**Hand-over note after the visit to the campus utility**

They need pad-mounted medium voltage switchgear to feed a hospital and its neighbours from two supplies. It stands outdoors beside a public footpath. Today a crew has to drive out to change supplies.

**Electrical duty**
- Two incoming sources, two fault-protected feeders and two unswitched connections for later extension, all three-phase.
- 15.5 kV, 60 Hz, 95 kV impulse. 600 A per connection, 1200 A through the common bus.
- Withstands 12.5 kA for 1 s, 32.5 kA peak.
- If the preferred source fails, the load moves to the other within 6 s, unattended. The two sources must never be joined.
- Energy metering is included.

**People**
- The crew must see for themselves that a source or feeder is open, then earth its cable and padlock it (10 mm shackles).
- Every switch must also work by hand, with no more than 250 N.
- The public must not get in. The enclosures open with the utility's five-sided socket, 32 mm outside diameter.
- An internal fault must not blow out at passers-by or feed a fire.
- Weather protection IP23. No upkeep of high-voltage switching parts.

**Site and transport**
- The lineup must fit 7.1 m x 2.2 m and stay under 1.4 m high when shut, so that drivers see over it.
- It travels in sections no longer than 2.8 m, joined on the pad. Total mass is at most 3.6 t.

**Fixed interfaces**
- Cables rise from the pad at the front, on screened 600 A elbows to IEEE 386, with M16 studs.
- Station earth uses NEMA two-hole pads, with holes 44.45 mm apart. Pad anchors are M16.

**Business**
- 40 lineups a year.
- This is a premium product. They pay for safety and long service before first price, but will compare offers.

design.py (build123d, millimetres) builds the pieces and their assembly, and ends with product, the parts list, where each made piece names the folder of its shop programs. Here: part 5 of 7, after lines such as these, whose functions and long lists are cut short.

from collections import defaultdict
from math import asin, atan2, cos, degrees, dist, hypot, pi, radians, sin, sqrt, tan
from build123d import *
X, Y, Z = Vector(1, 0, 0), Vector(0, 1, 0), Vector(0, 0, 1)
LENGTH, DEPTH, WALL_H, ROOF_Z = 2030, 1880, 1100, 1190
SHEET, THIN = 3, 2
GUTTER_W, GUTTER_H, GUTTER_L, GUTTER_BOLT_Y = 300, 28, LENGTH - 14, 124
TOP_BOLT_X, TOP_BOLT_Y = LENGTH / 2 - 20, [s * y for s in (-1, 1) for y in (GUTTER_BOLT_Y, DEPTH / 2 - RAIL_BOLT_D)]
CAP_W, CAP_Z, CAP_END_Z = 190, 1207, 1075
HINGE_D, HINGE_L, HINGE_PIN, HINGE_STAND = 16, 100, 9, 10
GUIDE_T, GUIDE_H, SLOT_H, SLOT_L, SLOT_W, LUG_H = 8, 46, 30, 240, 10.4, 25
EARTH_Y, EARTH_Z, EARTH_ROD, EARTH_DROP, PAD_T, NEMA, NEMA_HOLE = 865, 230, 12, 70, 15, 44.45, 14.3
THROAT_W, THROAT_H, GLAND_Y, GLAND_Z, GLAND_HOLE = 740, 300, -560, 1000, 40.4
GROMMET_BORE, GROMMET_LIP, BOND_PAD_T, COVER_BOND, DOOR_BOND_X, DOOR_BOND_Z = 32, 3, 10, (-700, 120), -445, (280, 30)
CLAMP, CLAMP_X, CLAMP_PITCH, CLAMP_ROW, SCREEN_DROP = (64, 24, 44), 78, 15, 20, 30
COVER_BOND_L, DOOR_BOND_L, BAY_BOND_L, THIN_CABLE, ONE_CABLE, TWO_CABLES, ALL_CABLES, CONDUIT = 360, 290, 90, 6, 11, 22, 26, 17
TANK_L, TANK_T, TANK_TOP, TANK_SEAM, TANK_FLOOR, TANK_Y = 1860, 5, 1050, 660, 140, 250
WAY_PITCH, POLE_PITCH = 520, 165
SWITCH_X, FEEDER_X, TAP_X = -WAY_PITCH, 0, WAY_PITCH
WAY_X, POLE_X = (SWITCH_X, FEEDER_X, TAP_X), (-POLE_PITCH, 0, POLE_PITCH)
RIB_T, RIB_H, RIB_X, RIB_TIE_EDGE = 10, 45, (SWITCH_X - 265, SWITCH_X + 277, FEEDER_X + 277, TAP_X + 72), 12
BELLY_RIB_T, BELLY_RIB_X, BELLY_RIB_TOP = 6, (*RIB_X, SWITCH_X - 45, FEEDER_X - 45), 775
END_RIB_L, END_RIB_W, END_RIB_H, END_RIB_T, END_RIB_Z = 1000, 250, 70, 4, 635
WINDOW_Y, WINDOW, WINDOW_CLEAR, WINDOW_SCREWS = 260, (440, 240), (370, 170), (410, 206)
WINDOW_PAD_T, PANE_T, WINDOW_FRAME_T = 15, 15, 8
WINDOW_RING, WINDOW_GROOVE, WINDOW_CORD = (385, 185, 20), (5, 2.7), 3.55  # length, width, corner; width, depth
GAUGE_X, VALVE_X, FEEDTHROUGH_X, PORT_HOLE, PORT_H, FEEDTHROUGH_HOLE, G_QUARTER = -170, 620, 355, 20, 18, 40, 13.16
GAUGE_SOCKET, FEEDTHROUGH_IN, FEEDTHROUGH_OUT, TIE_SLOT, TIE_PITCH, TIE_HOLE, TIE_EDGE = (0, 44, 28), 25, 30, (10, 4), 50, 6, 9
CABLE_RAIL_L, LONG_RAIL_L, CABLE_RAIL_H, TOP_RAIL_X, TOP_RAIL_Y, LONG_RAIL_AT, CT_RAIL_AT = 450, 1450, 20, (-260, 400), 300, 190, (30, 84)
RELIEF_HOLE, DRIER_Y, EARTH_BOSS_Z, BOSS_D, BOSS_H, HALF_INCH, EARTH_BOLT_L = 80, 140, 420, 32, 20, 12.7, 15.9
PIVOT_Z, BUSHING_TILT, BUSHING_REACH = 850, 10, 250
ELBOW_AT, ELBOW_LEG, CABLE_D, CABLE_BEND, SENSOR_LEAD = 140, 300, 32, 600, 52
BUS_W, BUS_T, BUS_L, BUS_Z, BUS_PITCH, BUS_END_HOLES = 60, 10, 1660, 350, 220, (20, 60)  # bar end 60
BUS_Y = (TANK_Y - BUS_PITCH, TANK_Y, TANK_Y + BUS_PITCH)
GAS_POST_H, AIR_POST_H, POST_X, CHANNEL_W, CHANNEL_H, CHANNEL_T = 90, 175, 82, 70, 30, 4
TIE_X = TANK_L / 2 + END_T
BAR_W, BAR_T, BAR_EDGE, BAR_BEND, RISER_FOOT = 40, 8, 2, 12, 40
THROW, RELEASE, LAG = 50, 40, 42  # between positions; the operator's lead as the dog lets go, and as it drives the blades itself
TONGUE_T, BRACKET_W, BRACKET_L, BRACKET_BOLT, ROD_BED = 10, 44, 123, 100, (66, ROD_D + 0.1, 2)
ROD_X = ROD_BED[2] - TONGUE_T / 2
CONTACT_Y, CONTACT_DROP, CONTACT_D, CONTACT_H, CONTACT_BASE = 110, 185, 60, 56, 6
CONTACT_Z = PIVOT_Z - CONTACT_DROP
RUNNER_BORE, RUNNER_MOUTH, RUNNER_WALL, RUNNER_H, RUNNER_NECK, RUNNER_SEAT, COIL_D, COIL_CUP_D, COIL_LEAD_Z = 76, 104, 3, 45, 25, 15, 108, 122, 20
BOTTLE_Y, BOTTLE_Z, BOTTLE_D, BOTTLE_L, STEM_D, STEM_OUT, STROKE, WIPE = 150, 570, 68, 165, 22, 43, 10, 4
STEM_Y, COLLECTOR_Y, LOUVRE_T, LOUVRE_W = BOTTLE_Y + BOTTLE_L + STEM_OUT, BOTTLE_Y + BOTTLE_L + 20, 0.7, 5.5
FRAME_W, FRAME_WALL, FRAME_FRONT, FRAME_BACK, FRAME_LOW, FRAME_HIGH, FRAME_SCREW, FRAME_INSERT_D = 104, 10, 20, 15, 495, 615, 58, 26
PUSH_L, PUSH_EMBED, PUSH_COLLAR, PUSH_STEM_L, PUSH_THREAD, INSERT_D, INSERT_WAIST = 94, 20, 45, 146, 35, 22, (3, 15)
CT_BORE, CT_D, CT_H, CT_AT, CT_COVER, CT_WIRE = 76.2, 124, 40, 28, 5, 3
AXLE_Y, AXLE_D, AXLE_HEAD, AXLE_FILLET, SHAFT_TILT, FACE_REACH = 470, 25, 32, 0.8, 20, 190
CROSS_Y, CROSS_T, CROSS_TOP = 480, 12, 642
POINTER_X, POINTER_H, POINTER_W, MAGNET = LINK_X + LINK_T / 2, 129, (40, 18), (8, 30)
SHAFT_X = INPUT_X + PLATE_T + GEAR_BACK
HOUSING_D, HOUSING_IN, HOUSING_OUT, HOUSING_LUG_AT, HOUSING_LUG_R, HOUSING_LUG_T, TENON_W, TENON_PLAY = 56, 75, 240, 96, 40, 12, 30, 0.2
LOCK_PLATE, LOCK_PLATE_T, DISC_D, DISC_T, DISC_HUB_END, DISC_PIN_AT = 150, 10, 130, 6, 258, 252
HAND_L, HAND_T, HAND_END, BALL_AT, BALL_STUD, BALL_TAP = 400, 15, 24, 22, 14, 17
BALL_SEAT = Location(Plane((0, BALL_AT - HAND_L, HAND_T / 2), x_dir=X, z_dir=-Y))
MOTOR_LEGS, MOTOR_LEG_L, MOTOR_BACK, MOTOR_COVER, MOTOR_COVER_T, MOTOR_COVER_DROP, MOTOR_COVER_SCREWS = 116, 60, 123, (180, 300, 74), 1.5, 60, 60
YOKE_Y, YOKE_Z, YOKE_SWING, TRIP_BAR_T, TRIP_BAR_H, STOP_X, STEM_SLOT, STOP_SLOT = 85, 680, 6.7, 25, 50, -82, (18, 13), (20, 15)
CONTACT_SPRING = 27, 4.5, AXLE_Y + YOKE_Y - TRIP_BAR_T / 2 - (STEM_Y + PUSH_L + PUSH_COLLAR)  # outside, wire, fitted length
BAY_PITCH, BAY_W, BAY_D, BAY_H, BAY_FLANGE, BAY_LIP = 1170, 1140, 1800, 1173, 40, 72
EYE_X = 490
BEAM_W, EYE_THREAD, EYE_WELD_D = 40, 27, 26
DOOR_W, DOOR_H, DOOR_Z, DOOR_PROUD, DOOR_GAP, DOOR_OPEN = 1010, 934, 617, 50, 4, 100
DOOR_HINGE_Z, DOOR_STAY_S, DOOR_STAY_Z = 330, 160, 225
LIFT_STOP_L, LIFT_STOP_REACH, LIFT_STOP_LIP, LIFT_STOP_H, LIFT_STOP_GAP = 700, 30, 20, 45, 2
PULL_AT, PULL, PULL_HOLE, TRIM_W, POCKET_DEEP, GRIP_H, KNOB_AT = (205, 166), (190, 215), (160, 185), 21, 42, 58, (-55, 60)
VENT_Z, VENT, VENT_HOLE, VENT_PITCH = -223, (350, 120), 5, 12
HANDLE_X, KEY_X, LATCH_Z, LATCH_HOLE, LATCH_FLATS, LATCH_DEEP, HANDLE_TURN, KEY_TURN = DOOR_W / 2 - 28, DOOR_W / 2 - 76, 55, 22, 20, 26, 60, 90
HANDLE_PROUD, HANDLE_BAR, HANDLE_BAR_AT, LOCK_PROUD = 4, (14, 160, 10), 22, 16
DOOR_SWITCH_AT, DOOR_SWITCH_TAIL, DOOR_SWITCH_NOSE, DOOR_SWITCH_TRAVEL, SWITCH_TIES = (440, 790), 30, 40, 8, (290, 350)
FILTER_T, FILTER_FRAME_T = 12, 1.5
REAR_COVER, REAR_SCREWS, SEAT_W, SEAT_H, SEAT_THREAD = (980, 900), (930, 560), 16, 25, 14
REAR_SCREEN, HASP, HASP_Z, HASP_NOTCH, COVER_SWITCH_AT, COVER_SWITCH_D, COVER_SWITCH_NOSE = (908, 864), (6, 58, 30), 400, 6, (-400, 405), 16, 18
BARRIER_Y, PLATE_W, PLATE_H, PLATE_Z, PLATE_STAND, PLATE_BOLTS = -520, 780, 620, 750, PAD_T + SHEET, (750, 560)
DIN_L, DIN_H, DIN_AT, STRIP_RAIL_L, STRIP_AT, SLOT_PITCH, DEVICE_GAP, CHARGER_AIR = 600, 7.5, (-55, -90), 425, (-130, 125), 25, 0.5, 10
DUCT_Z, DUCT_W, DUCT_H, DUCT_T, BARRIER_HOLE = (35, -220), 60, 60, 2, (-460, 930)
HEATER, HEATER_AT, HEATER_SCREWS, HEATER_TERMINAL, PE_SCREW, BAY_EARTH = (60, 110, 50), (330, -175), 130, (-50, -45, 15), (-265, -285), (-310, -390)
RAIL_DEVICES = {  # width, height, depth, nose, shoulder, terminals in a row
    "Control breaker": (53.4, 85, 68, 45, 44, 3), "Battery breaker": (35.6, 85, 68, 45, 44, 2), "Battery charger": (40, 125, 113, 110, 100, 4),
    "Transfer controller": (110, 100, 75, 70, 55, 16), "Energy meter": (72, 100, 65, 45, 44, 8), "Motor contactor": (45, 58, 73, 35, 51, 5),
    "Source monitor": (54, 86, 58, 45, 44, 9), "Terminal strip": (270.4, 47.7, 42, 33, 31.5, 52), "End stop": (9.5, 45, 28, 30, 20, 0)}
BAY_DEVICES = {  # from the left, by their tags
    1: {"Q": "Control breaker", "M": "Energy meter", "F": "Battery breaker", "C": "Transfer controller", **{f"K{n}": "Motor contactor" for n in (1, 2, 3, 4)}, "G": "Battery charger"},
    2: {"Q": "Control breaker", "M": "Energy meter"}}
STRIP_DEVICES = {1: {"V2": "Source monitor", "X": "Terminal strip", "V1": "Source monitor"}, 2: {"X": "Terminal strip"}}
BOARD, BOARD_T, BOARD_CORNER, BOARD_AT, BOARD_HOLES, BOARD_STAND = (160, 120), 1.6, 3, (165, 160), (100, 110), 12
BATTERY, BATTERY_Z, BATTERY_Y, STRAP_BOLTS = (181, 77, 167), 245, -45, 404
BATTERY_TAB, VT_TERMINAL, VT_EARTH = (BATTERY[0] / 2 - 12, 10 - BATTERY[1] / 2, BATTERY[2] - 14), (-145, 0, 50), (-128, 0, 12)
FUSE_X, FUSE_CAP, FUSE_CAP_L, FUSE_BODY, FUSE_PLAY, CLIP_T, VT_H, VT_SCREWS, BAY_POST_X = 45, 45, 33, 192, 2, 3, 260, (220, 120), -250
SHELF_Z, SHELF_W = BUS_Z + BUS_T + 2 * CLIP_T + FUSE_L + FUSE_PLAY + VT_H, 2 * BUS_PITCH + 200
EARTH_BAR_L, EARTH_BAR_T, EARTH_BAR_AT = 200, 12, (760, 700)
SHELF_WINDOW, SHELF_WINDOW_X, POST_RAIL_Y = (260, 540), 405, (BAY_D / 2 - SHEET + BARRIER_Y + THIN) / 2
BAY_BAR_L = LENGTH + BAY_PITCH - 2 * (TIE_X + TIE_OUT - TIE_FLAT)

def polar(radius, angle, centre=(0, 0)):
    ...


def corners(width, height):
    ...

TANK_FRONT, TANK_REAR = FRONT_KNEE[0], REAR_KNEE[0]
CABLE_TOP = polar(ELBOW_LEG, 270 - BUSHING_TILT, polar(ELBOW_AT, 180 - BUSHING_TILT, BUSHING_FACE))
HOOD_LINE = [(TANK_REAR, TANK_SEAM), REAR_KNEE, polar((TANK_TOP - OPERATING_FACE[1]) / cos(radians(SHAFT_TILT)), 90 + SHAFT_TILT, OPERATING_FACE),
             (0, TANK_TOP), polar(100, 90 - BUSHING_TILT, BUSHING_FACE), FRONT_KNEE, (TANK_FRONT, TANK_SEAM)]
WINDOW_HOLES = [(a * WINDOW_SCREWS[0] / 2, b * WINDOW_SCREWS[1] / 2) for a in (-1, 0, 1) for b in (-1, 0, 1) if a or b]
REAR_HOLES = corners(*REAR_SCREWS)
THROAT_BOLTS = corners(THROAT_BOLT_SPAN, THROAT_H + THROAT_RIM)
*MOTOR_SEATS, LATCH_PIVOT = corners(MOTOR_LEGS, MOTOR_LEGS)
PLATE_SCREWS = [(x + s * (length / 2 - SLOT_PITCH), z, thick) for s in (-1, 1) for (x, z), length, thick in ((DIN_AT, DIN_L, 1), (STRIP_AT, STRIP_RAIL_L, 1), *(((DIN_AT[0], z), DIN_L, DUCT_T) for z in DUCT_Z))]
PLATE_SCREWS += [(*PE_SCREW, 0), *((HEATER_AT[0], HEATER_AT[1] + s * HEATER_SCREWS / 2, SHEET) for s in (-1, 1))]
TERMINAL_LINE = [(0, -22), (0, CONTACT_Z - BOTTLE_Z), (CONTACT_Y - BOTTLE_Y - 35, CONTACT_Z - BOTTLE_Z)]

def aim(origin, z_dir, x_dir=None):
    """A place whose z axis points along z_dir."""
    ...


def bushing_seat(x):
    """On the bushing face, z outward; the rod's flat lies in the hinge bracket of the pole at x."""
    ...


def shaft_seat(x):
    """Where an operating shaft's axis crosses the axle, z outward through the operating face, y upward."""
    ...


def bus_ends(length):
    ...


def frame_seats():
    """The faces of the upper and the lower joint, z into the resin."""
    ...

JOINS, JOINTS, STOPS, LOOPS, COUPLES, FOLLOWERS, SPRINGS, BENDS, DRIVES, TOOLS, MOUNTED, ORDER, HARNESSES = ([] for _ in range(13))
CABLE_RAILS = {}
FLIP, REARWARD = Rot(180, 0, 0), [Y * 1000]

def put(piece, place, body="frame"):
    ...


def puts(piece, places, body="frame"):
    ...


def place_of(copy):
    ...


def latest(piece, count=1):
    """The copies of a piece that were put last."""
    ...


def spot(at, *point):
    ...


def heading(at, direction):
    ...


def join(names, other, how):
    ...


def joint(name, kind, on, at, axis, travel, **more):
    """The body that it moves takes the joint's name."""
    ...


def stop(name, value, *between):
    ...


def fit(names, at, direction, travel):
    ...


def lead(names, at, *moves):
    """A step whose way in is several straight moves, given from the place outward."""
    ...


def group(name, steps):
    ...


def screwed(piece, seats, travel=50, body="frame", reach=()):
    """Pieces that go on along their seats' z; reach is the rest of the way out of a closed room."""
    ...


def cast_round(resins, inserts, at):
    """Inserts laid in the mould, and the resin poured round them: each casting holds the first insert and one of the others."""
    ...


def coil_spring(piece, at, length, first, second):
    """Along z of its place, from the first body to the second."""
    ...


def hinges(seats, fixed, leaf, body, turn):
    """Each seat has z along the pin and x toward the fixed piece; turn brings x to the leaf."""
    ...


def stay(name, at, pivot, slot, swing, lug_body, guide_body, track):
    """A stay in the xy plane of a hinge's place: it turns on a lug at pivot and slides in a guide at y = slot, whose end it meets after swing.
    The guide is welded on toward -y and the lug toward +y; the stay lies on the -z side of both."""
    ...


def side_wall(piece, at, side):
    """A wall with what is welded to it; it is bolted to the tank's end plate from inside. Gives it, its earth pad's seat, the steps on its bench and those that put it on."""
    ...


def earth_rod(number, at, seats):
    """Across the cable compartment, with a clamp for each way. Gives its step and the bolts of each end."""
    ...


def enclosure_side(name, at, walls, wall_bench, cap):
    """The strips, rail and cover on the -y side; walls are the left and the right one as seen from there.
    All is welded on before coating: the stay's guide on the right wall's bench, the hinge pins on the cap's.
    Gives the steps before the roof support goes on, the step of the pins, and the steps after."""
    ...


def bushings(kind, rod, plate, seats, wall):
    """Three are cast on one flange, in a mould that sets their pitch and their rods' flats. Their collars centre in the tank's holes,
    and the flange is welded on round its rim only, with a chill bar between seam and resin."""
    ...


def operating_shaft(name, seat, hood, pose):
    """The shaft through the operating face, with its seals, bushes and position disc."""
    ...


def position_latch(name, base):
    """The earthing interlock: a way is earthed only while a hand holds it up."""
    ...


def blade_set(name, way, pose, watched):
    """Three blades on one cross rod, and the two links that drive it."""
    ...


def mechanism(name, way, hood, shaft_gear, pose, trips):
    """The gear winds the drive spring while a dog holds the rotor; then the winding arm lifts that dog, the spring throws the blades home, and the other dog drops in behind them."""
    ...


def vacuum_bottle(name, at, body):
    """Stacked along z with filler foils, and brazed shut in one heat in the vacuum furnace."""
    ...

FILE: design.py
def pole(name, at, trip_bar, yoke):
    """One pole on its frame: with a trip bar a vacuum bottle, else a link and a rotating-arc contact."""
    face, top = at * Pos(0, BOTTLE_Y, BOTTLE_Z), at * Pos(0, CONTACT_Y, CONTACT_Z)
    along = face * aim((0, 0, 0), Y)
    frame, terminal, contact = put("Pole frame", face), put("Upper terminal" if trip_bar else "Switch link", face), put("Fixed contact", top)
    join(contact, terminal, "solder")  # silver-brazed by torch
    inserts = [put(piece, face * seat) for piece, seat in zip(("Frame sleeve" if trip_bar else "Frame nut", "Frame nut"), frame_seats())]
    bench, brazing = [{"put": [cast_round([frame], inserts, at)]}], [{"put": [terminal]}, fit(contact, at, Z, 40)]
    if trip_bar:
        cap = put("Arcing cap", top * Pos(0, 0, CONTACT_H))
        join(cap, contact, "solder")  # silver-brazed by torch
        bench.append(fit(group(terminal, [*brazing, fit(cap, at, Z, 30)]), at, Z, 100))
        stem_body, rod = f"{name} stem", at * aim((0, STEM_Y, BOTTLE_Z), Y)
        bottle = vacuum_bottle(f"{name} bottle", along, stem_body)
        collector, ring = put("Current collector", at * Pos(0, COLLECTOR_Y, BOTTLE_Z)), put("Contact ring", at * aim((0, COLLECTOR_Y, BOTTLE_Z), Y))
        join(ring, collector, "snap")
        slider = group(collector, [{"put": [collector]}, fit(ring, at, Y, 20)])
        cast = [put(piece, rod * Pos(0, 0, z), stem_body) for piece, z in (("Push rod insulator", 0), ("Push rod stud", 0), ("Push rod stem", PUSH_L))]
        spring = coil_spring("Contact spring", rod * Pos(0, 0, PUSH_L + PUSH_COLLAR), CONTACT_SPRING[2], stem_body, yoke)
        nut = put("Wipe nut", at * aim((0, AXLE_Y + YOKE_Y + TRIP_BAR_T / 2 + WIPE, BOTTLE_Z), Y), stem_body)
        bench += [fit(bottle, at, Z, 150), *screwed("Joint bolt M10x50", [along * Pos(0, 0, -BAR_T - FRAME_FRONT) * FLIP], 60), lead(slider, at, Y * 30, -Z * 130)]
        bench += [fit(cast_round(cast[:1], cast[1:], rod), at, Y, 180), fit(spring, at, Y, 120)]
        FOLLOWERS.append({"joint": stem_body, "between": [nut, trip_bar], "toward": -1})
        steps = [lead(group(name, bench), at, -Y * 125, -Z * 300), fit(nut, at, Y, 30)]
    else:
        seat = top * Pos(0, 0, RUNNER_SEAT)
        runner, coil, cup = (put(piece, seat) for piece in ("Arc runner", "Arc coil", "Coil cup"))
        shunt = put("Shunt contact", seat * Pos(0, 0, RUNNER_H))
        join([shunt, coil], runner, "solder")  # silver-brazed by torch
        join([terminal, contact, runner], cup, "glue")
        spinner = group(f"{name} arc spinner", [{"put": [runner]}, fit(shunt, at, Z, 30), {"put": [coil], "in_place": "wound"}, fit(cup, at, -Z, 50)])
        bench += [lead(group(terminal, brazing), at, -Z * 15, Y * 70, -Z * 245), *screwed("Joint bolt M10x25", [along]), fit(spinner, at, Z, 80)]
        steps = [fit(group(name, bench), at, -Z, 300)]
        coil_lead(name, spinner, coil, terminal)
    low, high = ([at * aim((0, CROSS_Y - FRAME_BACK, BOTTLE_Z + s * FRAME_SCREW), -Y)] for s in (-1, 1))
    return steps + screwed("Joint bolt M10x25", low, 30, reach=[-Z * 600]) + screwed("Joint bolt M10x25", high, 130, reach=(X * POLE_PITCH / 2, -Z * 700))


def switched_way(name, at, x, hood, pose, trips):
    """Gives the steps for the bare hood, for the works, and for the outside of the shut tank."""
    way, seat, body = at * Pos(x, 0, 0), at * shaft_seat(x + SHAFT_X), f"{name} operator"
    gear, inside = operating_shaft(name, seat, hood, pose)
    pad, trip_bar, drive_steps = mechanism(name, way, hood, gear, pose, trips)
    under_top, window = way * Pos(0, CONTACT_Y, PIVOT_Z + CONTACT_DROP), way * Pos(0, WINDOW_Y, TANK_TOP)
    earthing_bar, window_pad = put("Earthing bar", under_top), put("Window pad", window)
    join([earthing_bar, window_pad], hood, "weld")
    contacts = puts("Earth contact", [under_top * Pos(p, 0, 0) * FLIP for p in POLE_X])
    join(contacts, earthing_bar, "solder")  # silver-brazed by torch
    welding = [fit(group(earthing_bar, [{"put": [earthing_bar]}, fit(contacts, at, -Z, 40)]), at, -Z, 350), fit(pad, at, -Z, 350), fit(window_pad, at, Z, 60)]
    inside += blade_set(name, way, pose, not trips) + drive_steps
    for phase, p in zip("ABC", POLE_X):
        inside += pole(f"{name} pole {phase}", way * Pos(p, 0, 0), trip_bar, f"{name} yoke")

    outside, height = screwed("Window seal", [window * Pos(0, 0, WINDOW_PAD_T - WINDOW_GROOVE[1] + WINDOW_CORD / 2)]), WINDOW_PAD_T
    for piece, thick in (("Window pane", PANE_T), ("Window frame", WINDOW_FRAME_T)):
        outside += screwed(piece, [window * Pos(0, 0, height)])
        height += thick
    outside += screwed("Screw M8x35", [window * Pos(*p, height) for p in WINDOW_HOLES])
    base = seat * Pos(0, 0, HOUSING_OUT)
    outside += position_latch(name, base)
    if trips:
        hub = seat * Rot(0, 0, pose) * Pos(0, 0, DISC_HUB_END)
        for piece, place in (("Hand lever", hub), ("Hub screw", hub * Pos(0, 0, HAND_T)), ("Ball knob", hub * BALL_SEAT)):
            outside += screwed(piece, [place], 50, body)
    else:
        motor, back = [put("Operator gearmotor", base), put("Operator output", base * Rot(0, 0, pose), body)], base * Pos(0, 0, MOTOR_BACK + MOTOR_COVER_T)
        DRIVES.append({"joint": body, "by": motor, "rated": 80, "peak": 140, "speed": 36, "brake": True})
        outside += screwed("Blade switch", [window * Pos(POINTER_X, 0, height)])
        outside += [fit(motor, base, Z, 100), *screwed("Screw M8x70", [base * Pos(*p, MOTOR_LEG_L) for p in MOTOR_SEATS], 90)]
        outside += [fit(put("Operator cover", back * Rot(0, 180, 0)), base, Z, 150), *screwed("Screw M5x8", [back * Pos(0, s * MOTOR_COVER_SCREWS / 2) for s in (-1, 1)])]
    return welding, inside, outside

def bus_work(at, ends, tied):
    """The taps that come down from the ways, and the bars, posts and rails under them."""
    top, rail_z, outward = BUS_Z + BUS_T, BUS_Z - GAS_POST_H, [-Y * 1000]
    under = [at * Pos(way + p, TANK_Y, FRAME_LOW - BAR_T) * Rot(0, 0, 180 * (p < 0)) for way in (SWITCH_X, FEEDER_X) for p in POLE_X]
    taps = [put("Outer tap" if p else "Middle tap", place) for place, p in zip(under, 2 * POLE_X)]
    risers = [put(piece, at * Pos(TAP_X + p + ROD_X, 0, 0)) for piece, p in zip(("Front riser", "Middle riser", "Rear riser"), POLE_X)]
    steps = [fit(taps, at, -Z, 500), *screwed("Joint bolt M10x35", [u * Pos(0, 0, -BAR_T) * FLIP for u in under], 60, reach=(X * 60, -Z * 500)), fit(risers, at, -Z, 900)]
    steps += screwed("Joint bolt M12x25", [at * bushing_seat(TAP_X + p) * aim((BAR_T, 0, BRACKET_BOLT - BUSHING_REACH), X) for p in POLE_X], 100, reach=[-Z * 900])
    steps += [fit(puts("Bus bar", [at * Pos(0, y, BUS_Z) for y in BUS_Y]), at, -Y, 1000)]
    feet = [at * Pos(way + p, y, BUS_Z) for way in (SWITCH_X, FEEDER_X, TAP_X + RISER_FOOT) for p, y in zip(POLE_X, BUS_Y)]
    steps += screwed("Joint bolt M12x35", [f * FLIP for f in feet]) + screwed("Nut M12", [f * Pos(0, 0, BUS_T + BAR_T) for f in feet], 22, reach=(X * 40, *outward))
    rails = puts("Bus rail", [at * Pos(0, y, rail_z) for y in BUS_Y])
    for end in ends:
        join(rails, end, "weld")
    posts = [at * Pos(x, y, rail_z) for y in BUS_Y for x in (POST_X, *(s * max(bus_ends(BUS_L)) for s in (-1, 1) if s not in tied))]
    on_ties = [at * Pos(x, y, top) for y in BUS_Y for x in bus_ends(BUS_L) if x / abs(x) in tied]
    steps += [fit(puts("Gas post insulator", posts), at, -Z, 400), *screwed("Joint bolt M12x25", [p * Pos(0, 0, GAS_POST_H + BUS_T) for p in posts] + on_ties, 50, reach=outward)]
    return [*steps, fit(rails, at, -Z, 300), *screwed("Bolt M12x20", [p * Pos(0, 0, -SHEET) * FLIP for p in posts])]


def tank(number, at, tied, source_pose):
    """tied: the ends, -1 and 1, at which the bus goes on into a bay."""
    hood, belly = put("Tank hood", at), put("Tank belly", at)
    ends = [put("Tank end plate" if s in tied else "Blind end plate", at * Pos(s * TANK_L / 2, TANK_Y) * Rot(0, 0, 180 * (s < 0))) for s in (-1, 1)]
    ribs, belly_ribs = (puts(piece, [at * Pos(x, 0, 0) for x in places]) for piece, places in (("Hood rib", RIB_X), ("Belly rib", BELLY_RIB_X)))
    gauge, valve, socket = (at * shaft_seat(x) * Pos(0, 0, FACE_REACH) for x in (GAUGE_X, VALVE_X, FEEDTHROUGH_X))
    ports = [*puts("Gas port", [gauge, valve]), put("Feedthrough", socket)]
    slope = (Vector(0, *HOOD_LINE[4]) - Vector(0, *HOOD_LINE[3])).normalized()
    rails = [put("Long cable rail", at * aim(Vector(0, *HOOD_LINE[3]) + slope * LONG_RAIL_AT, slope.cross(X)))]
    rails += puts("Cable rail", [at * aim((x, TOP_RAIL_Y, TANK_TOP), Z, Y) for x in TOP_RAIL_X])
    inner_rail = put("Cable rail", at * bushing_seat(FEEDER_X) * Pos(*CT_RAIL_AT, -TANK_T) * FLIP)
    join([*ends, *ribs, *ports, *rails, inner_rail, belly], hood, "weld")
    CABLE_RAILS[number] = rails
    MOUNTED.extend(ends)
    ways = switched_way(f"source {number}", at, SWITCH_X, hood, source_pose, False), switched_way(f"feeder {number}", at, FEEDER_X, hood, 0, True)
    welding, inside, outside = (source + feeder for source, feeder in zip(*ways))
    steps = [{"put": [hood]}, fit(rails, at, Z, 100), lead(inner_rail, at, Y * 100 - Z * 20, -Z * 350), fit(ribs, at, -Z, 350), *welding, fit(ports, gauge, Z, 60), *(fit(end, at, X * s, 100) for s, end in zip((-1, 1), ends))]
    for s, end in zip((-1, 1), ends):
        steps += screwed("End rib", [at * aim((s * TIE_X, TANK_Y, END_RIB_Z), X * s)], 100)
        join(latest("End rib"), end, "weld")
        if s in tied:
            steps.append(bushings("Tie bushing", "Tie rod", "Tie flange", [at * aim((s * TIE_X, y, BUS_Z), X * s, Z) for y in BUS_Y], end)[1])
    for way in WAY_X:
        seats = [at * bushing_seat(way + p) for p in POLE_X]
        shanks, step = bushings("Cable bushing", "Bushing rod", "Bushing flange", seats, hood)
        steps.append(step)
        for seat, shank in zip(seats, shanks) if way == FEEDER_X else ():
            core, winding, resin = (put(piece, seat * Pos(0, 0, -CT_AT)) for piece in ("CT core", "CT winding", "CT resin"))
            join(core, winding, "glue")  # wound tight on the taped core and varnished
            join(resin, winding, "overmould")
            join(resin, shank, "glue")
            steps.append(fit(group(resin, [{"put": [core]}, {"put": [winding], "in_place": "wound"}, {"put": [resin], "in_place": "poured"}]), seat, -Z, 190))
    steps += inside + bus_work(at, ends, tied)
    tank_wiring(number, inside[-1]["put"][0], ribs[1:3], inner_rail)

    floor = at * Pos(SWITCH_X, DRIER_Y, TANK_FLOOR + TANK_T)
    drier, disc = put("Desiccant can", floor), put("Bursting disc", at * Pos(TAP_X, TANK_Y, TANK_FLOOR) * FLIP)
    bosses = puts("Earth boss", [at * aim((x, TANK_FRONT, EARTH_BOSS_Z), -Y) for x in WAY_X])
    join([*ends, *belly_ribs, drier, disc, *bosses], belly, "weld")
    join(belly_ribs, hood, "weld")
    tub = [{"put": [belly]}, fit(drier, at, Z, 650), fit(bosses, at, -Y, 40), fit(disc, at, -Z, 40)]
    steps += [fit(group(f"belly {number}", tub), at, -Z, 800), fit(belly_ribs, at, -Z, 800)]
    return group(f"tank {number}", [*steps, *outside, *screwed("Pressure gauge", [gauge * Pos(0, 0, PORT_H)]), *screwed("Fill valve", [valve * Pos(0, 0, PORT_H)])])


def enclosure(number, at, tied, source_pose):
    steps = [{"put": [tank(number, at, tied, source_pose)]}]
    walls, pads, benches, (left, right) = zip(side_wall("Left wall", at, -1), side_wall("Right wall" if 1 in tied else "End wall", at, 1))
    rod, bolts = earth_rod(number, at, pads)
    steps += [*left, rod, *bolts[0], *right, *bolts[1]]
    elbows = [put("Sensing elbow" if way == SWITCH_X else "Cable elbow", at * Pos(way + p + ROD_X, 0, 0)) for way in WAY_X for p in POLE_X]
    steps.append(fit(elbows, at * bushing_seat(0), Z, 150))
    for elbow, cone in zip(elbows, latest("Cable bushing", 9)):
        join(elbow, cone, "press")  # the rubber grips the cone
    for boss, side in zip(latest("Earth boss", 3), (1, 1, -1)):
        steps += screwed("Earth bolt", [place_of(boss) * Pos(0, 0, BOSS_H)], 30, reach=(X * side * CLAMP_X, -Y * 700))
    earth_ways(number, elbows)
    gutter, cap = put("Roof support", at * Pos(0, 0, WALL_H)), put("Centre cap", at * Pos(0, 0, CAP_Z) * FLIP)
    join(cap, gutter, "weld")
    front, rear = enclosure_side(f"front {number}", at, walls, benches[1], cap), enclosure_side(f"rear {number}", at * Rot(0, 0, 180), walls[::-1], benches[0], cap)
    steps += [*front[0], *rear[0], fit(group(f"ridge {number}", [{"put": [gutter]}, fit(cap, at, Z, 100), front[1], rear[1]]), at, Z, 200)]
    steps += screwed("Bolt M8x20", [at * Pos(*p, WALL_H + THIN) for p in corners(2 * TOP_BOLT_X, 2 * GUTTER_BOLT_Y)], 26)
    bolts = steps[-1]["put"]
    for side, bolt, pad, inward in zip(("front", "rear"), (bolts[0], bolts[-1]), latest("Screw M5x8", 2), (X, -X)):
        bond(f"{side} {number} cover", pad, (bolt, 8, inward), (pad, 5, -X), COVER_BOND_L, on(bolt, *(inward * 90 + Z * (GUTTER_H + 12))))
    return group(f"enclosure {number}", steps + front[2] + rear[2])


def bay_door(number, at, front):
    """Gives the steps that put the door's fittings on the bay, and those that hang the door."""
    door, handle, key = (f"{part} {number}" for part in ("door", "handle", "key"))
    centre = at * Pos(0, -BAY_D / 2 - DOOR_PROUD, DOOR_Z)
    face = centre * aim((0, 0, 0), -Y)  # x right, y up, z toward the viewer
    leaf, gasket = put("Door", centre, door), put("Door gasket", face * Pos(0, 0, -DOOR_PROUD))
    pull, vent = face * Pos(*PULL_AT), face * Pos(0, VENT_Z, -SHEET - FILTER_T)
    pocket, trim = put("Pull pocket", pull * Pos(0, 0, -SHEET - POCKET_DEEP), door), put("Pull trim", pull, door)
    grip, knob_seat = put("Pull grip", centre * Pos(PULL_AT[0], SHEET, PULL_AT[1]), door), pull * Pos(*KNOB_AT, -SHEET)
    knob = put("Pull knob", knob_seat, door)
    mat, mat_frame = put("Filter mat", vent, door), put("Filter frame", vent * Pos(0, 0, -FILTER_FRAME_T), door)
    keeper = put("Latch keeper", centre * Pos((HANDLE_X + KEY_X) / 2, DOOR_PROUD, LATCH_Z))
    lift_stop = put("Door lift stop", centre * Pos(0, DOOR_PROUD, SHEET + LIFT_STOP_GAP - DOOR_H / 2))
    axis = at * Pos(-DOOR_W / 2 - HINGE_STAND, -BAY_D / 2 - HINGE_STAND)
    joint(door, "hinge", "frame", axis * Pos(0, 0, DOOR_Z), -Z, [0, DOOR_OPEN], after={key: KEY_TURN, handle: HANDLE_TURN})
    pivot, slot = (DOOR_STAY_S, HINGE_STAND - LUG_H), HINGE_STAND - DOOR_PROUD + SHEET + SLOT_H
    lug, guide, bar, screws = stay(f"{door} stay", axis * Pos(0, 0, DOOR_STAY_Z), pivot, slot, DOOR_OPEN, "frame", door, "Door stay guide")
    stop(door, 0, leaf, gasket)
    stop(door, DOOR_OPEN, screws[1], guide)  # here the pin can enter the guide's notch
    pads = put("Bonding pad", face * Pos(DOOR_BOND_X, DOOR_BOND_Z[0], -DOOR_PROUD)), put("Bonding pad", face * Pos(DOOR_BOND_X, DOOR_BOND_Z[1], -SHEET) * FLIP, door)
    earthing = [screwed("Screw M5x8", [place_of(pad) * Pos(0, 0, BOND_PAD_T)], 60, body) for pad, body in zip(pads, ("frame", door))]
    bond(door, "@" + door, *((screw, 5, X - 2 * Y) for screw in latest("Screw M5x8", 2)), DOOR_BOND_L)
    join([pocket, grip, mat_frame, guide, pads[1]], leaf, "weld")
    join([keeper, lift_stop, lug, pads[0]], front, "weld")
    join(mat, mat_frame, "rests")
    join(trim, leaf, "glue")
    join(gasket, front, "glue")
    halves = hinges([axis * aim((0, 0, DOOR_Z + s * DOOR_HINGE_Z), Z, Y) for s in (-1, 1)], front, leaf, door, -90)
    bench = [{"put": [leaf]}, fit([grip, mat_frame, guide, pads[1]], at, Y, 80), *earthing[1], fit(halves[2:], at, -X, 40), fit(knob, at, -Y, 40), *screwed("Bolt M8x20", [knob_seat * Pos(0, 0, -THIN) * FLIP], 60, door)]
    bench += [fit(pocket, at, Y, 80), lead(mat, at, Z * 170, Y * 80), fit(trim, at, -Y, 60), fit(bar, at, Y, 80), fit(screws[1], at, Z, 30)]
    indoors, cams = (Y * 120, -Z * BAY_H), []
    for body, x, turn, fixed, moving in ((handle, HANDLE_X, HANDLE_TURN, "Handle barrel", "Handle hub"), (key, KEY_X, KEY_TURN, "Lock barrel", "Lock plug")):
        seat = face * Pos(x, LATCH_Z)
        unit = [put(fixed, seat, door), put(moving, seat, body)] + [put("Handle bar", seat * Pos(0, 0, HANDLE_BAR_AT), body) for _ in range(body == handle)]
        cam = put("Handle cam" if body == handle else "Lock cam", seat * Pos(0, 0, -LATCH_DEEP - 0.2), body)
        bench += [fit(unit, seat, Z, 60), *screwed("Barrel nut", [seat * Pos(0, 0, -SHEET) * FLIP], 60, door)]
        cams.append(lead(cam, at, Y * 8, -X * 150, *indoors))
        joint(body, "hinge", door, seat, -Z, [0, turn])
    mount, watch = at * aim((DOOR_SWITCH_AT[0], -BAY_D / 2, DOOR_SWITCH_AT[1]), -Y), f"{door} switch"
    switch = [put("Door switch", mount), put("Door switch plunger", mount, watch)]
    joint(watch, "slide", "frame", mount, Z, [0, DOOR_SWITCH_TRAVEL])
    FOLLOWERS.append({"joint": watch, "between": [switch[1], leaf], "toward": 1})
    fittings = [fit([keeper, lift_stop, lug, pads[0], *halves[:2]], at, -Y, 60), *earthing[0], fit(switch, mount, Z, 60), *screwed("Barrel nut", [mount * Pos(0, 0, -SHEET) * FLIP], reach=[Z * 450])]
    # the door is lowered on its pins while it stands open; then its stay is screwed to the lug, and the cams go on
    hung = lead(group(door, bench), at, Z * 0.4 * HINGE_L, -Y * 150) | {"turn": {"at": spot(axis), "axis": heading(at, -Z), "angle": 90}}
    return fittings, [fit(gasket, at, -Y, 60), hung, lead(screws[0], at, Z * 60, *indoors), *cams]


def controls(number, at, barrier):
    """The low-voltage compartment: terminals, a rail of devices, the heater, and the overcurrent board of the tank on its right. Gives its pads and the steps."""
    face = at * aim((0, BARRIER_Y - PLATE_STAND, PLATE_Z), -Y)
    feet, earth = [face * Pos(*p, -PLATE_STAND) for p in corners(*PLATE_BOLTS)], face * Pos(*BAY_EARTH, -PLATE_STAND)
    pads = [*puts("Plate bar", [face * Pos(s * PLATE_BOLTS[0] / 2, 0, -PLATE_STAND) * Rot(0, 0, 90) for s in (-1, 1)]), put("Earth pad", earth)]
    join(pads, barrier, "weld")
    rails, ducts = [put("DIN rail", face * Pos(*DIN_AT)), put("Terminal rail", face * Pos(*STRIP_AT))], puts("Wiring duct", [face * Pos(DIN_AT[0], z) for z in DUCT_Z])
    units = {"E": put("Cabinet heater", face * Pos(*HEATER_AT))}
    bench = [{"put": [put("Mounting plate", face)]}, fit([*rails, *ducts, units["E"]], face, Z, 80), *screwed("Screw M5x8", [face * Pos(*p) for p in PLATE_SCREWS], 80)]
    units["P"] = bench[-1]["put"][PLATE_SCREWS.index((*PE_SCREW, 0))]
    for rail, row, bracket in zip(rails, ({"left": "End stop", **BAY_DEVICES[number], "right": "End stop"}, STRIP_DEVICES[number]), (0, RAIL_DEVICES["End stop"][0])):
        widths = [RAIL_DEVICES[piece][0] + bracket + DEVICE_GAP + CHARGER_AIR * (piece == "Battery charger") for piece in row.values()]
        for i, (tag, piece) in enumerate(row.items()):
            units[tag] = put(piece, place_of(rail) * Pos(sum(widths[:i]) + (widths[i] - sum(widths)) / 2, 0, DIN_H))
        bench.append(fit([units[tag] for tag in row], face, Z, 150))
        join(bench[-1]["put"], rail, "snap")
    board = face * Pos(*BOARD_AT)
    posts = [board * Pos(*p) for p in corners(*BOARD_HOLES)]
    bench += screwed("Board standoff", posts) + screwed("Control board", [board * Pos(0, 0, BOARD_STAND)])
    join(latest("Board standoff", 4), *latest("Control board"), "snap")
    doorway = (-Z * (PLATE_Z - DOOR_Z), -Y * 400)
    steps = [lead(group(f"control panel {number}", bench), at, -Y * 150, *doorway), *screwed("Bolt M10x16", [f * Pos(0, 0, PLATE_STAND) for f in feet], 150, reach=doorway)]
    steps += screwed("Bolt M12x14", [earth * Pos(NEMA / 2, 0, PAD_T)], 450)  # the station's earth takes the pad's other hole
    bolt, = steps[-1]["put"]
    bond(f"bay {number}", bolt, (bolt, 12, Y), (units["P"], 5, -Y), BAY_BOND_L)
    panel_wiring(number, bolt, units, ducts)
    return pads, [*steps, fit(puts("Duct cover", [place_of(duct) for duct in ducts]), face, Z, 450)]


def battery(at, barrier):
    """Two blocks strapped on a shelf; gives its steps as metering does."""
    tray = at * Pos(0, BARRIER_Y + BATTERY_Y, BATTERY_Z)
    shelf, blocks = put("Battery shelf", tray * Pos(0, -BATTERY_Y, -SHEET)), puts("Battery", [tray * Pos(s * BATTERY[0] / 2, 0) for s in (-1, 1)])
    seats = [tray * Pos(s * STRAP_BOLTS / 2, 0) for s in (-1, 1)]
    nuts = puts("Weld nut M8", [seat * Pos(0, 0, -SHEET) * FLIP for seat in seats])
    join([barrier, *nuts], shelf, "weld")
    join(blocks, shelf, "rests")
    steps = [lead(piece, at, Z * 19, -Y * 450) for piece in (*blocks, put("Battery strap", tray))]
    battery_link(steps[-1]["put"][0], blocks)
    return [fit(shelf, at, -Y, 450), fit(nuts, at, -Z, 250)], steps + screwed("Bolt M8x20", [seat * Pos(0, 0, THIN) for seat in seats], reach=[-Y * 450]), []


def metering(at, sides, barrier, back):
    """Posts for the bars' free ends, three fused voltage transformers that hang over them, and the earth bar just inside the rear opening.
    Gives the steps of welding, of fitting, and those that follow the bars."""
    shelf, rail = put("Transformer shelf", at * Pos(0, TANK_Y, SHELF_Z)), put("Post rail", at * Pos(BAY_POST_X, POST_RAIL_Y, BUS_Z - AIR_POST_H) * Rot(0, 0, 90))
    join(sides, shelf, "weld")
    join([barrier, back], rail, "weld")
    hung, posts = [at * Pos(0, y, SHELF_Z) for y in BUS_Y], [at * Pos(BAY_POST_X, y, BUS_Z - AIR_POST_H) for y in BUS_Y]
    shop = [lead(puts("Air post insulator", posts), at, Z * 80, Y * 1000), *screwed("Bolt M12x20", [p * Pos(0, 0, -CHANNEL_T) * FLIP for p in posts])]
    shop += [fit(puts("Voltage transformer", [h * FLIP for h in hung]), at, Y, 1000), *screwed("Screw M10x25", [h * Pos(*p, CHANNEL_T) for h in hung for p in corners(*VT_SCREWS)], 80, reach=REARWARD)]
    earth = at * aim((SHEET - BAY_W / 2, *EARTH_BAR_AT), X, -Z)
    pad = put("Earth pad", earth)
    join(pad, sides[0], "weld")
    for piece, x, z in (("Bay earth bar", 0, 0), ("Joint bolt M12x25", -NEMA / 2, EARTH_BAR_T), ("Earthing ball", NEMA / 2, EARTH_BAR_T)):
        shop += screwed(piece, [earth * Pos(x, 0, PAD_T + z)], 200, reach=REARWARD)
    transformer_earths(shelf, *latest("Joint bolt M12x25"))
    low, high = [at * Pos(0, y, BUS_Z + BUS_T) for y in BUS_Y], [h * Pos(0, 0, -VT_H) * FLIP for h in hung]
    clips, fuses = puts("Fuse clip", low + high), puts("Fuse", [seat * Pos(FUSE_X, 0, CLIP_T) for seat in low])
    for fuse, clip in zip(2 * fuses, clips):
        join(fuse, clip, "snap")
    site = [*screwed("Earthing ball", [seat * Pos(BAY_POST_X, 0) for seat in low], reach=REARWARD), fit(clips, at, Y, 1000)]
    for piece, seats, offset in (("Joint bolt M12x35", low, Pos(0, 0, CLIP_T)), ("Nut M12", low, Pos(0, 0, -BUS_T) * FLIP), ("Bolt M12x20", high, Pos(0, 0, CLIP_T))):
        site += screwed(piece, [seat * offset for seat in seats], reach=REARWARD)
    return [fit([shelf, rail, pad], at, Y, 1500)], shop, [*site, lead(fuses, at, X * 150, *REARWARD)]


def bay(number, at, tied):
    """A bay between two tanks holds the transfer control, the one at the end the voltage transformers; each holds one feeder's meter.
    Gives the bay as it leaves its bench, the steps that follow once the sections stand together, and those that shut it."""
    through = -1 in tied
    front, back = put("Bay front", at * Pos(0, -BAY_D / 2)), put("Bay back", at * Pos(0, BAY_D / 2) * Rot(0, 0, 180))
    sides = [put("Bay left side" if through else "Bay end", at * Pos(-BAY_W / 2, 0) * Rot(0, 0, 180)), put("Bay right side", at * Pos(BAY_W / 2, 0))]
    barrier, rear = put("Barrier", at * Pos(0, BARRIER_Y)), at * aim((0, BAY_D / 2, DOOR_Z), Y)
    beam, roof = put("Lifting beam", at * Pos(0, 0, BAY_H - BEAM_W)), put("Bay roof", at * Pos(0, 0, BAY_H + SHEET) * FLIP)
    nuts = puts("Cover nut strip", [rear * Pos(s * REAR_SCREWS[0] / 2, 0) * Rot(0, 0, 90) for s in (-1, 1)])
    for side in sides:
        join([front, back, barrier, beam, roof], side, "weld")
    join(roof, beam, "weld")
    hasp = put("Cover hasp", at * Pos(0, BAY_D / 2, DOOR_Z + HASP_Z))
    join([*nuts, hasp], back, "weld")
    MOUNTED.extend(sides)
    welding, shop, fusing = battery(at, barrier) if through else metering(at, sides, barrier, back)
    fittings, door = bay_door(number, at, front)
    pads, panel = controls(number, at, barrier)
    steps = [{"put": [barrier]}, fit(pads, at, -Y, 50), *(fit(side, at, X * s, 100) for s, side in zip((-1, 1), sides)), *welding, fit(front, at, -Y, 100), *fittings]
    steps += [fit(group(back, [{"put": [back]}, fit([*nuts, hasp], at, Y, 60)]), at, Y, 100), fit(beam, at, Z, 60), fit(roof, at, Z, 120)]
    steps += screwed("Eye bolt", [at * Pos(s * EYE_X, 0, BAY_H + SHEET) for s in (-1, 1)]) + shop

    bars, gasket, face = [at * Pos(0, y, BUS_Z) for y in BUS_Y], put("Rear gasket", rear), rear * Pos(0, 0, SEAT_H + SHEET)
    join(gasket, back, "glue")
    cover, screen = put("Rear cover", face * FLIP), put("Rear screen", at * Pos(0, BAY_D / 2, DOOR_Z))
    mount, watch = at * aim((COVER_SWITCH_AT[0], BAY_D / 2, DOOR_Z + COVER_SWITCH_AT[1]), Y), f"cover {number} switch"
    switch = [put("Cover switch", mount), put("Cover switch plunger", mount, watch)]
    join(switch[0], back, "snap")
    joint(watch, "slide", "frame", mount, Z, [0, DOOR_SWITCH_TRAVEL])
    FOLLOWERS.append({"joint": watch, "between": [switch[1], cover], "toward": 1})
    steps.append(fit(switch, mount, Z, 60))
    site = []
    for s in tied:
        site += screwed("Throat bolt", [at * aim((s * (BAY_W / 2 - SHEET), TANK_Y + y, BUS_Z + z), -X * s) for y, z in THROAT_BOLTS], 300, reach=(Z * 100, *REARWARD))
    site += [fit(puts("Bus link" if through else "Bay bar", bars), at, Y, 1000), *screwed("Joint bolt M12x25", [bar * Pos(x, 0, BUS_T) for bar in bars for x in bus_ends(BAY_BAR_L) if x / abs(x) in tied], reach=REARWARD)]
    doorway = (-Z * (GLAND_Z - DOOR_Z), -Y * 450)
    for s in tied:
        sleeve = put("Wall grommet", at * aim((s * (BAY_W / 2 - SHEET), GLAND_Y, GLAND_Z), X * s))
        join(sleeve, f"{'Left' if s > 0 else 'Right'} wall-{number}", "snap")
        site.append(lead(sleeve, at, -X * s * 300, *doorway))
    plug = put("Barrier grommet", at * aim((BARRIER_HOLE[0], BARRIER_Y, BARRIER_HOLE[1]), Y))
    join(plug, barrier, "snap")
    site += [lead(plug, at, -Y * 50, X * 200, *doorway), *fusing, *panel]
    cover_cable(number, site[-1]["put"][0], sides[0])
    closing = [fit(gasket, at, Y, 80), lead(screen, at, Z * (HASP_NOTCH + 1), Y * 80), *screwed("Screw M5x8", [at * aim((0, BAY_D / 2 + SHEET, DOOR_Z - HASP_Z), Y)])]
    closing += [fit(cover, at, Y, 80), *screwed("Security screw", [face * Pos(*p) for p in REAR_HOLES]), *door]
    return group(f"bay {number}", steps), site, closing


def lineup():
    """From the right: enclosure 1, whose source switch is closed, bay 1, enclosure 2, whose source stands open as the alternate, and bay 2."""
    pitch = LENGTH + BAY_PITCH
    first, second = enclosure(1, Pos(pitch - LENGTH / 2, 0), (-1,), -THROW), enclosure(2, Pos(-LENGTH / 2, 0), (-1, 1), 0)
    (middle, last), site, closing = zip(bay(1, Pos(BAY_PITCH / 2, 0), (-1, 1)), bay(2, Pos(BAY_PITCH / 2 - pitch, 0), (1,)))
    ORDER.extend([{"put": [first]}, *(fit(section, Pos(), -X, 400) for section in (middle, second, last)), *site[0], *site[1], *closing[0], *closing[1]])
    field_cables(site[1][-1]["put"][0])
    secondaries(site[1][-1]["put"][0])


def snap_over(name, way, seconds):
    operator, rotor = f"{name} operator", f"{name} rotor"
    return [{"move": {operator: way * RELEASE, rotor: -way * RELEASE}, "seconds": seconds}, {"move": {rotor: way * (THROW - RELEASE)}, "seconds": 0.2},
            {"move": {operator: way * THROW, rotor: 0}, "seconds": 0.25}]


# ---------------------------------------------------------------- Wiring

CT_NETS = [f"CT_{phase}{end}" for phase in "ABC" for end in (1, 2)]
POSITIONS = ("CLOSED", "OPEN", "EARTHED")
CORES = {  # net and amps of each cable's cores, in the order of its pins and terminals
    "secondaries": [(net, 1.2) for net in ("N", "VT1", "VT2", "VT3")],
    "link": [("L1", 0.01), ("L2", 1.2), ("L3", 0.9), ("N", 1.2), ("PE", 0), ("+24V", 0.3), ("GND", 0.1), ("DOOR 2", 0.01), ("TRIPPED 2", 0.01), ("COVER 2", 0.2)],
    "cover 2": [("+24V", 0.2), ("COVER 2", 0.2)], "cover 1": [("COVER 2", 0.2), ("SAFE", 0.2)],
    **{f"gas {n}": [("SAFE", 0.1), (f"GAS {n}", 0.1)] for n in (1, 2)},
    **{f"blades {n}": [("+24V", 0.01), (f"BLADES OPEN {n}", 0.01), (f"MAY CLOSE {3 - n}", 0.1), (f"PROVED {3 - n}", 0.1)] for n in (1, 2)},
    **{f"motor {n}": [(f"M+ {n}", 5), (f"M- {n}", 5), ("PE", 0), ("+24V", 0.03), *((f"{position} {n}", 0.01) for position in POSITIONS),
                      *((f"{net} {n}", 0.1) for net in ("GAS", "MAY CLOSE", "MAY OPEN"))] for n in (1, 2)},
    **{f"feeder {n}": [*((f"{net} {n}", 1) for net in CT_NETS), (f"COIL {n}", 0.8), (f"FIRE {n}", 0.8)] for n in (1, 2)}}
CORE_MM2 = {"link": 1.5, "cover": 0.75, "gas": 0.75, "blades": 0.75, "motor": 1.5, "feeder": 1.5}
LANDED = {1: ("cover 1", "link", "gas 2", "blades 2", "motor 2", "motor 1", "blades 1", "gas 1", "feeder 1"), 2: ("cover 2", "secondaries", "link", "feeder 2")}  # on each bay's terminal strip, from the left
LIVE, NEUTRAL, EARTH, PLUS, MINUS, MEASURE, SIGNAL = "1.5 mm2 black", "1.5 mm2 white", "1.5 mm2 green-yellow", "1.5 mm2 red", "1.5 mm2 blue", "1.5 mm2 brown", "0.75 mm2 violet"
METER_NETS = {  # each feeder's currents pass through its meter to its control board
    n: [net for way in (1, 3, 5) for net in ((f"{CT_NETS[way - 1]} {n}", MEASURE, 1, f"X M.-{way}"), (f"{CT_NETS[way - 1]} metered {n}", MEASURE, 1, f"M.-{way + 1} J1.{way}"),
                                             (f"{CT_NETS[way]} {n}", MEASURE, 1, f"X J1.{way + 1}"))] for n in (1, 2)}

# Net, wire, amps, and the terminals that it loops through. Terminals count from the left, the lower row with a minus.
# X is each terminal of that net on the strip, J the control board, E the heater, S the door switch, P the earth screw, B a battery.
# A contactor has its poles at 1 to 3, its break contact at 4 and its coil at 5; each coil is fed through both rear covers' switches, its tank's gas contact,
# a limit switch of its motor, a relay of the controller and its partner's break contact. The limit switches end the run at closed and at open, so no motor earths a source.
# A closing coil is also fed through the other source's blade switch, so that neither source closes until the other's blades are proved open.
# V1 and V2 watch the three voltages and currents of each source. GND, the common of the current transformers' bridges, is earthed in bay 1.
PANEL_NETS = {
    1: [("L1", LIVE, 0.01, "X M.1"), ("L2", LIVE, 1.2, "X Q.1 M.2"), ("L3", LIVE, 0.9, "X Q.2 M.3"), ("N", NEUTRAL, 1.2, "X Q.3 M.4"), ("PE", EARTH, 0, "X P.1 G.-3 E.3"),
        ("CHARGER", LIVE, 1.2, "Q.-1 G.-1"), ("HEATER", LIVE, 0.9, "Q.-2 E.1"), ("RETURN", NEUTRAL, 1.2, "G.-2 Q.-3 E.2"),
        ("BAT+", PLUS, 5, "B2.1 F.-1"), ("BAT-", MINUS, 5, "B1.1 F.-2"),
        ("+24V", PLUS, 5, "S.1 G.3 V1.-1 X V2.-1 C.1 F.1 K1.1 K2.1 K3.1 K4.1 G.1 J3.1"),
        ("GND", MINUS, 5, "K4.-5 K3.-5 K2.-5 K1.-5 V2.-2 X V1.-2 C.2 F.2 K1.2 K2.2 K3.2 K4.2 G.2 J3.2"), ("GND>PE", EARTH, 0, "K4.-5 P.1"),
        ("M+ 1", PLUS, 5, "X K1.-1 K2.-2"), ("M- 1", MINUS, 5, "X K1.-2 K2.-1"), ("M+ 2", PLUS, 5, "X K3.-1 K4.-2"), ("M- 2", MINUS, 5, "X K3.-2 K4.-1"),
        *(net for n, partner, limit in ((1, 2, "PROVED 1"), (2, 1, "MAY OPEN 1"), (3, 4, "PROVED 2"), (4, 3, "MAY OPEN 2"))
          for net in ((limit, SIGNAL, 0.1, f"X C.-{2 * n - 1}"), (f"RUN {n}", SIGNAL, 0.1, f"C.-{2 * n} K{partner}.-4"), (f"PULL {n}", SIGNAL, 0.1, f"K{partner}.4 K{n}.5"))),
        *(net for n in (1, 2) for net in ((f"MAY CLOSE {n}", SIGNAL, 0.1, "X"), (f"BLADES OPEN {n}", SIGNAL, 0.01, f"X C.-{12 + n}"))),
        ("COVER 2", SIGNAL, 0.2, "X"), ("SAFE", SIGNAL, 0.2, "X C.14"), ("GAS 1", SIGNAL, 0.1, "X C.15"), ("GAS 2", SIGNAL, 0.1, "X C.16"),
        *((f"{net} {n}", SIGNAL, 0.01, f"V{n}.-{way} C.-{2 * n + way + 4}") for n in (1, 2) for way, net in ((3, "LIVE"), (4, "FAULT"))),
        *((f"{position} {n}", SIGNAL, 0.01, f"X C.{3 * n + i}") for n in (1, 2) for i, position in enumerate(POSITIONS)),
        *((net, SIGNAL, 0.01, f"{source} C.{way}") for way, (net, source) in enumerate((("MAINS", "G.4"), ("DOOR 1", "S.2"), ("DOOR 2", "X"), ("TRIPPED 1", "J3.3"), ("TRIPPED 2", "X")), 9)),
        *METER_NETS[1], ("COIL 1", PLUS, 0.8, "X J2.1"), ("FIRE 1", MINUS, 0.8, "X J2.2")],
    2: [*((f"VT{n}", LIVE, 1.2, f"X Q.{n}") for n in (1, 2, 3)), ("L1", LIVE, 0.9, "X M.1 Q.-1 E.1"), ("L2", LIVE, 1.2, "X Q.-2 M.2"), ("L3", LIVE, 0.9, "X Q.-3 M.3"),
        ("N", NEUTRAL, 1.2, "X M.4 E.2"), ("N>PE", EARTH, 0, "X.-3 P.1"), ("PE", EARTH, 0, "P.1 X E.3"),
        ("+24V", PLUS, 0.3, "S.1 X J3.1"), ("GND", MINUS, 0.1, "X J3.2"), ("COVER 2", SIGNAL, 0.2, "X"), ("DOOR 2", SIGNAL, 0.01, "X S.2"), ("TRIPPED 2", SIGNAL, 0.01, "X J3.3"),
        *METER_NETS[2],
        ("COIL 2", PLUS, 0.8, "X J2.1"), ("FIRE 2", MINUS, 0.8, "X J2.2")]}


def on(copy, *point):
    return spot(place_of(copy), *point)


class Harness:
    """Ends and holds are given in the coordinates of the copy that carries them."""

    def __init__(self, name, after):
        self.ends, self.holds, self.runs, self.wires, self.cables = {}, {}, [], [], []
        HARNESSES.append({"name": name, "after": after, "ends": self.ends, "holds": self.holds, "runs": self.runs, "wires": self.wires, "cables": self.cables})

    def end(self, name, copy, by, at, out, row=X, **more):
        self.ends[name] = {"on": copy, "by": by, "at": on(copy, *at), "out": heading(place_of(copy), out.normalized()), "row": heading(place_of(copy), row), **more}
        return name

    def hold(self, copy, at, along, **more):
        name = f"h{len(self.holds) + 1}"
        self.holds[name] = {"at": on(copy, *at), "along": heading(place_of(copy), along), **more}
        return name

    def tie(self, copy, at, along=X, **more):
        return self.hold(copy, at, along, tie=copy, **more)

    def run(self, *via, **more):
        self.runs.append({"via": via, **more})

    def straight(self, holds, **more):
        spans = [round(dist(self.holds[first]["at"], self.holds[second]["at"]) + 1) for first, second in zip(holds, holds[1:])]
        self.run(holds[0], *(item for pair in zip(spans, holds[1:]) for item in pair), **more)
        return holds

    def along(self, rail, bundle, **more):
        """Tied to a cable rail on its +y side; bundle gives the thickness at each place. Gives the ties by their places."""
        return dict(zip(bundle, self.straight([self.tie(rail, (x, (SHEET + thick) / 2, CABLE_RAIL_H - TIE_EDGE + 3)) for x, thick in bundle.items()], **more)))

    def cable(self, name, first, second):
        cores = [[net, str(pin), str(pin), "green-yellow" if net == "PE" else "black", amps] for pin, (net, amps) in enumerate(CORES[name], 1)]
        self.cables.append({"kind": f"{len(cores)}x{CORE_MM2[name.split()[0]]} cable", "from": first, "to": second, "cores": cores})

    def land(self, bay_number, cable, **more):
        """The upper side of a cable's terminals on a bay's strip."""
        before = sum(len(CORES[name]) for name in LANDED[bay_number][:LANDED[bay_number].index(cable)])
        place, pitch = terminal("Terminal strip", before + (len(CORES[cable]) + 1) / 2)
        return self.end(f"bay {bay_number} {cable}", f"Terminal strip-{bay_number}", "ferrule", place, Y, pitch=pitch, **more)


def terminal(piece, way):
    """The mouth of a rail device's terminal, and the pitch of its row."""
    width, height, _, _, shoulder, ways = RAIL_DEVICES[piece]
    return ((abs(way) - (ways + 1) / 2) * width / ways, height / 2 * way / abs(way), shoulder / 2), width / ways


def battery_tab(side):
    return side * BATTERY_TAB[0], BATTERY_TAB[1], BATTERY_TAB[2] + 1


def bond(name, after, first, second, length, *via):
    """An earth wire between two screws, each given with its size and the way the wire leaves it."""
    strap = Harness(f"{name} bond", after)
    start, end = (strap.end(key, screw, f"ring M{size}", (0, 0, 0), out, Z) for key, (screw, size, out) in zip("ab", (first, second)))
    strap.run(start, length, *via, end)
    strap.wires.append(["PE", "a.1", "b.1", "6 mm2 green-yellow flex"])


def battery_link(after, blocks):
    link = Harness("battery link", after)
    link.run(link.end("a", blocks[0], "spade 6.3", battery_tab(1), Z), 45, link.end("b", blocks[1], "spade 6.3", battery_tab(-1), Z))
    link.wires.append(["BAT 12V", "a.1", "b.1", LIVE, 5])


def earth_ways(number, elbows):
    """The three cable screens of each way, and the tank's boss behind them, go to that way's clamp on the earth rod."""
    for i, (clamp, bolt) in enumerate(zip(latest("Earth clamp", 3), latest("Earth bolt", 3))):
        tails = Harness(f"tank {number} way {i + 1} earths", bolt)
        fork = tails.hold(clamp, (0, 150, CLAMP_ROW), Y)
        tails.run(tails.end("rod", clamp, "screw", (0, CLAMP[1] / 2, CLAMP_ROW), Y, pitch=CLAMP_PITCH, mm2=70), 140, fork, cover="ties")
        tails.run(fork, 570, on(clamp, 0, 450, 70), tails.end("tank", bolt, "ring M12", (0, 0, 0), X - 2 * Y, Z))
        tails.wires.append(["PE", "tank.1", "rod.4", "35 mm2 green-yellow flex"])
        for pin, elbow in enumerate(elbows[3 * i:3 * i + 3], 1):
            screen = polar(CABLE_D / 2, 180 - BUSHING_TILT, polar(SCREEN_DROP, 270 - BUSHING_TILT, CABLE_TOP))
            tails.run(fork, 585 if pin == 1 else 525, tails.end(f"screen {pin}", elbow, "lead", (0, *screen), -2 * Y - Z))
            tails.wires.append(["PE", f"screen {pin}.1", f"rod.{pin}", "25 mm2 green-yellow flex"])

def coil_lead(name, after, coil, upper_terminal):
    """Once the blade leaves the fixed contact, the arc's current goes from the runner through the coil and this lead to the terminal. It bears the making of a fault."""
    tail = Harness(f"{name} coil finish", after)
    tail.run(tail.end("coil", coil, "weld", (0, 0.6 - COIL_D / 2, COIL_LEAD_Z), -Y), 93, on(coil, 0, -COIL_CUP_D / 2 - 19, 0),
             tail.end("far", upper_terminal, "weld", (0, TERMINAL_LINE[-1][0], TERMINAL_LINE[-1][1] - BAR_T / 2), -Y))
    tail.wires.append([f"{name} terminal", "coil.1", "far.1", "16 mm2 white PTFE"])
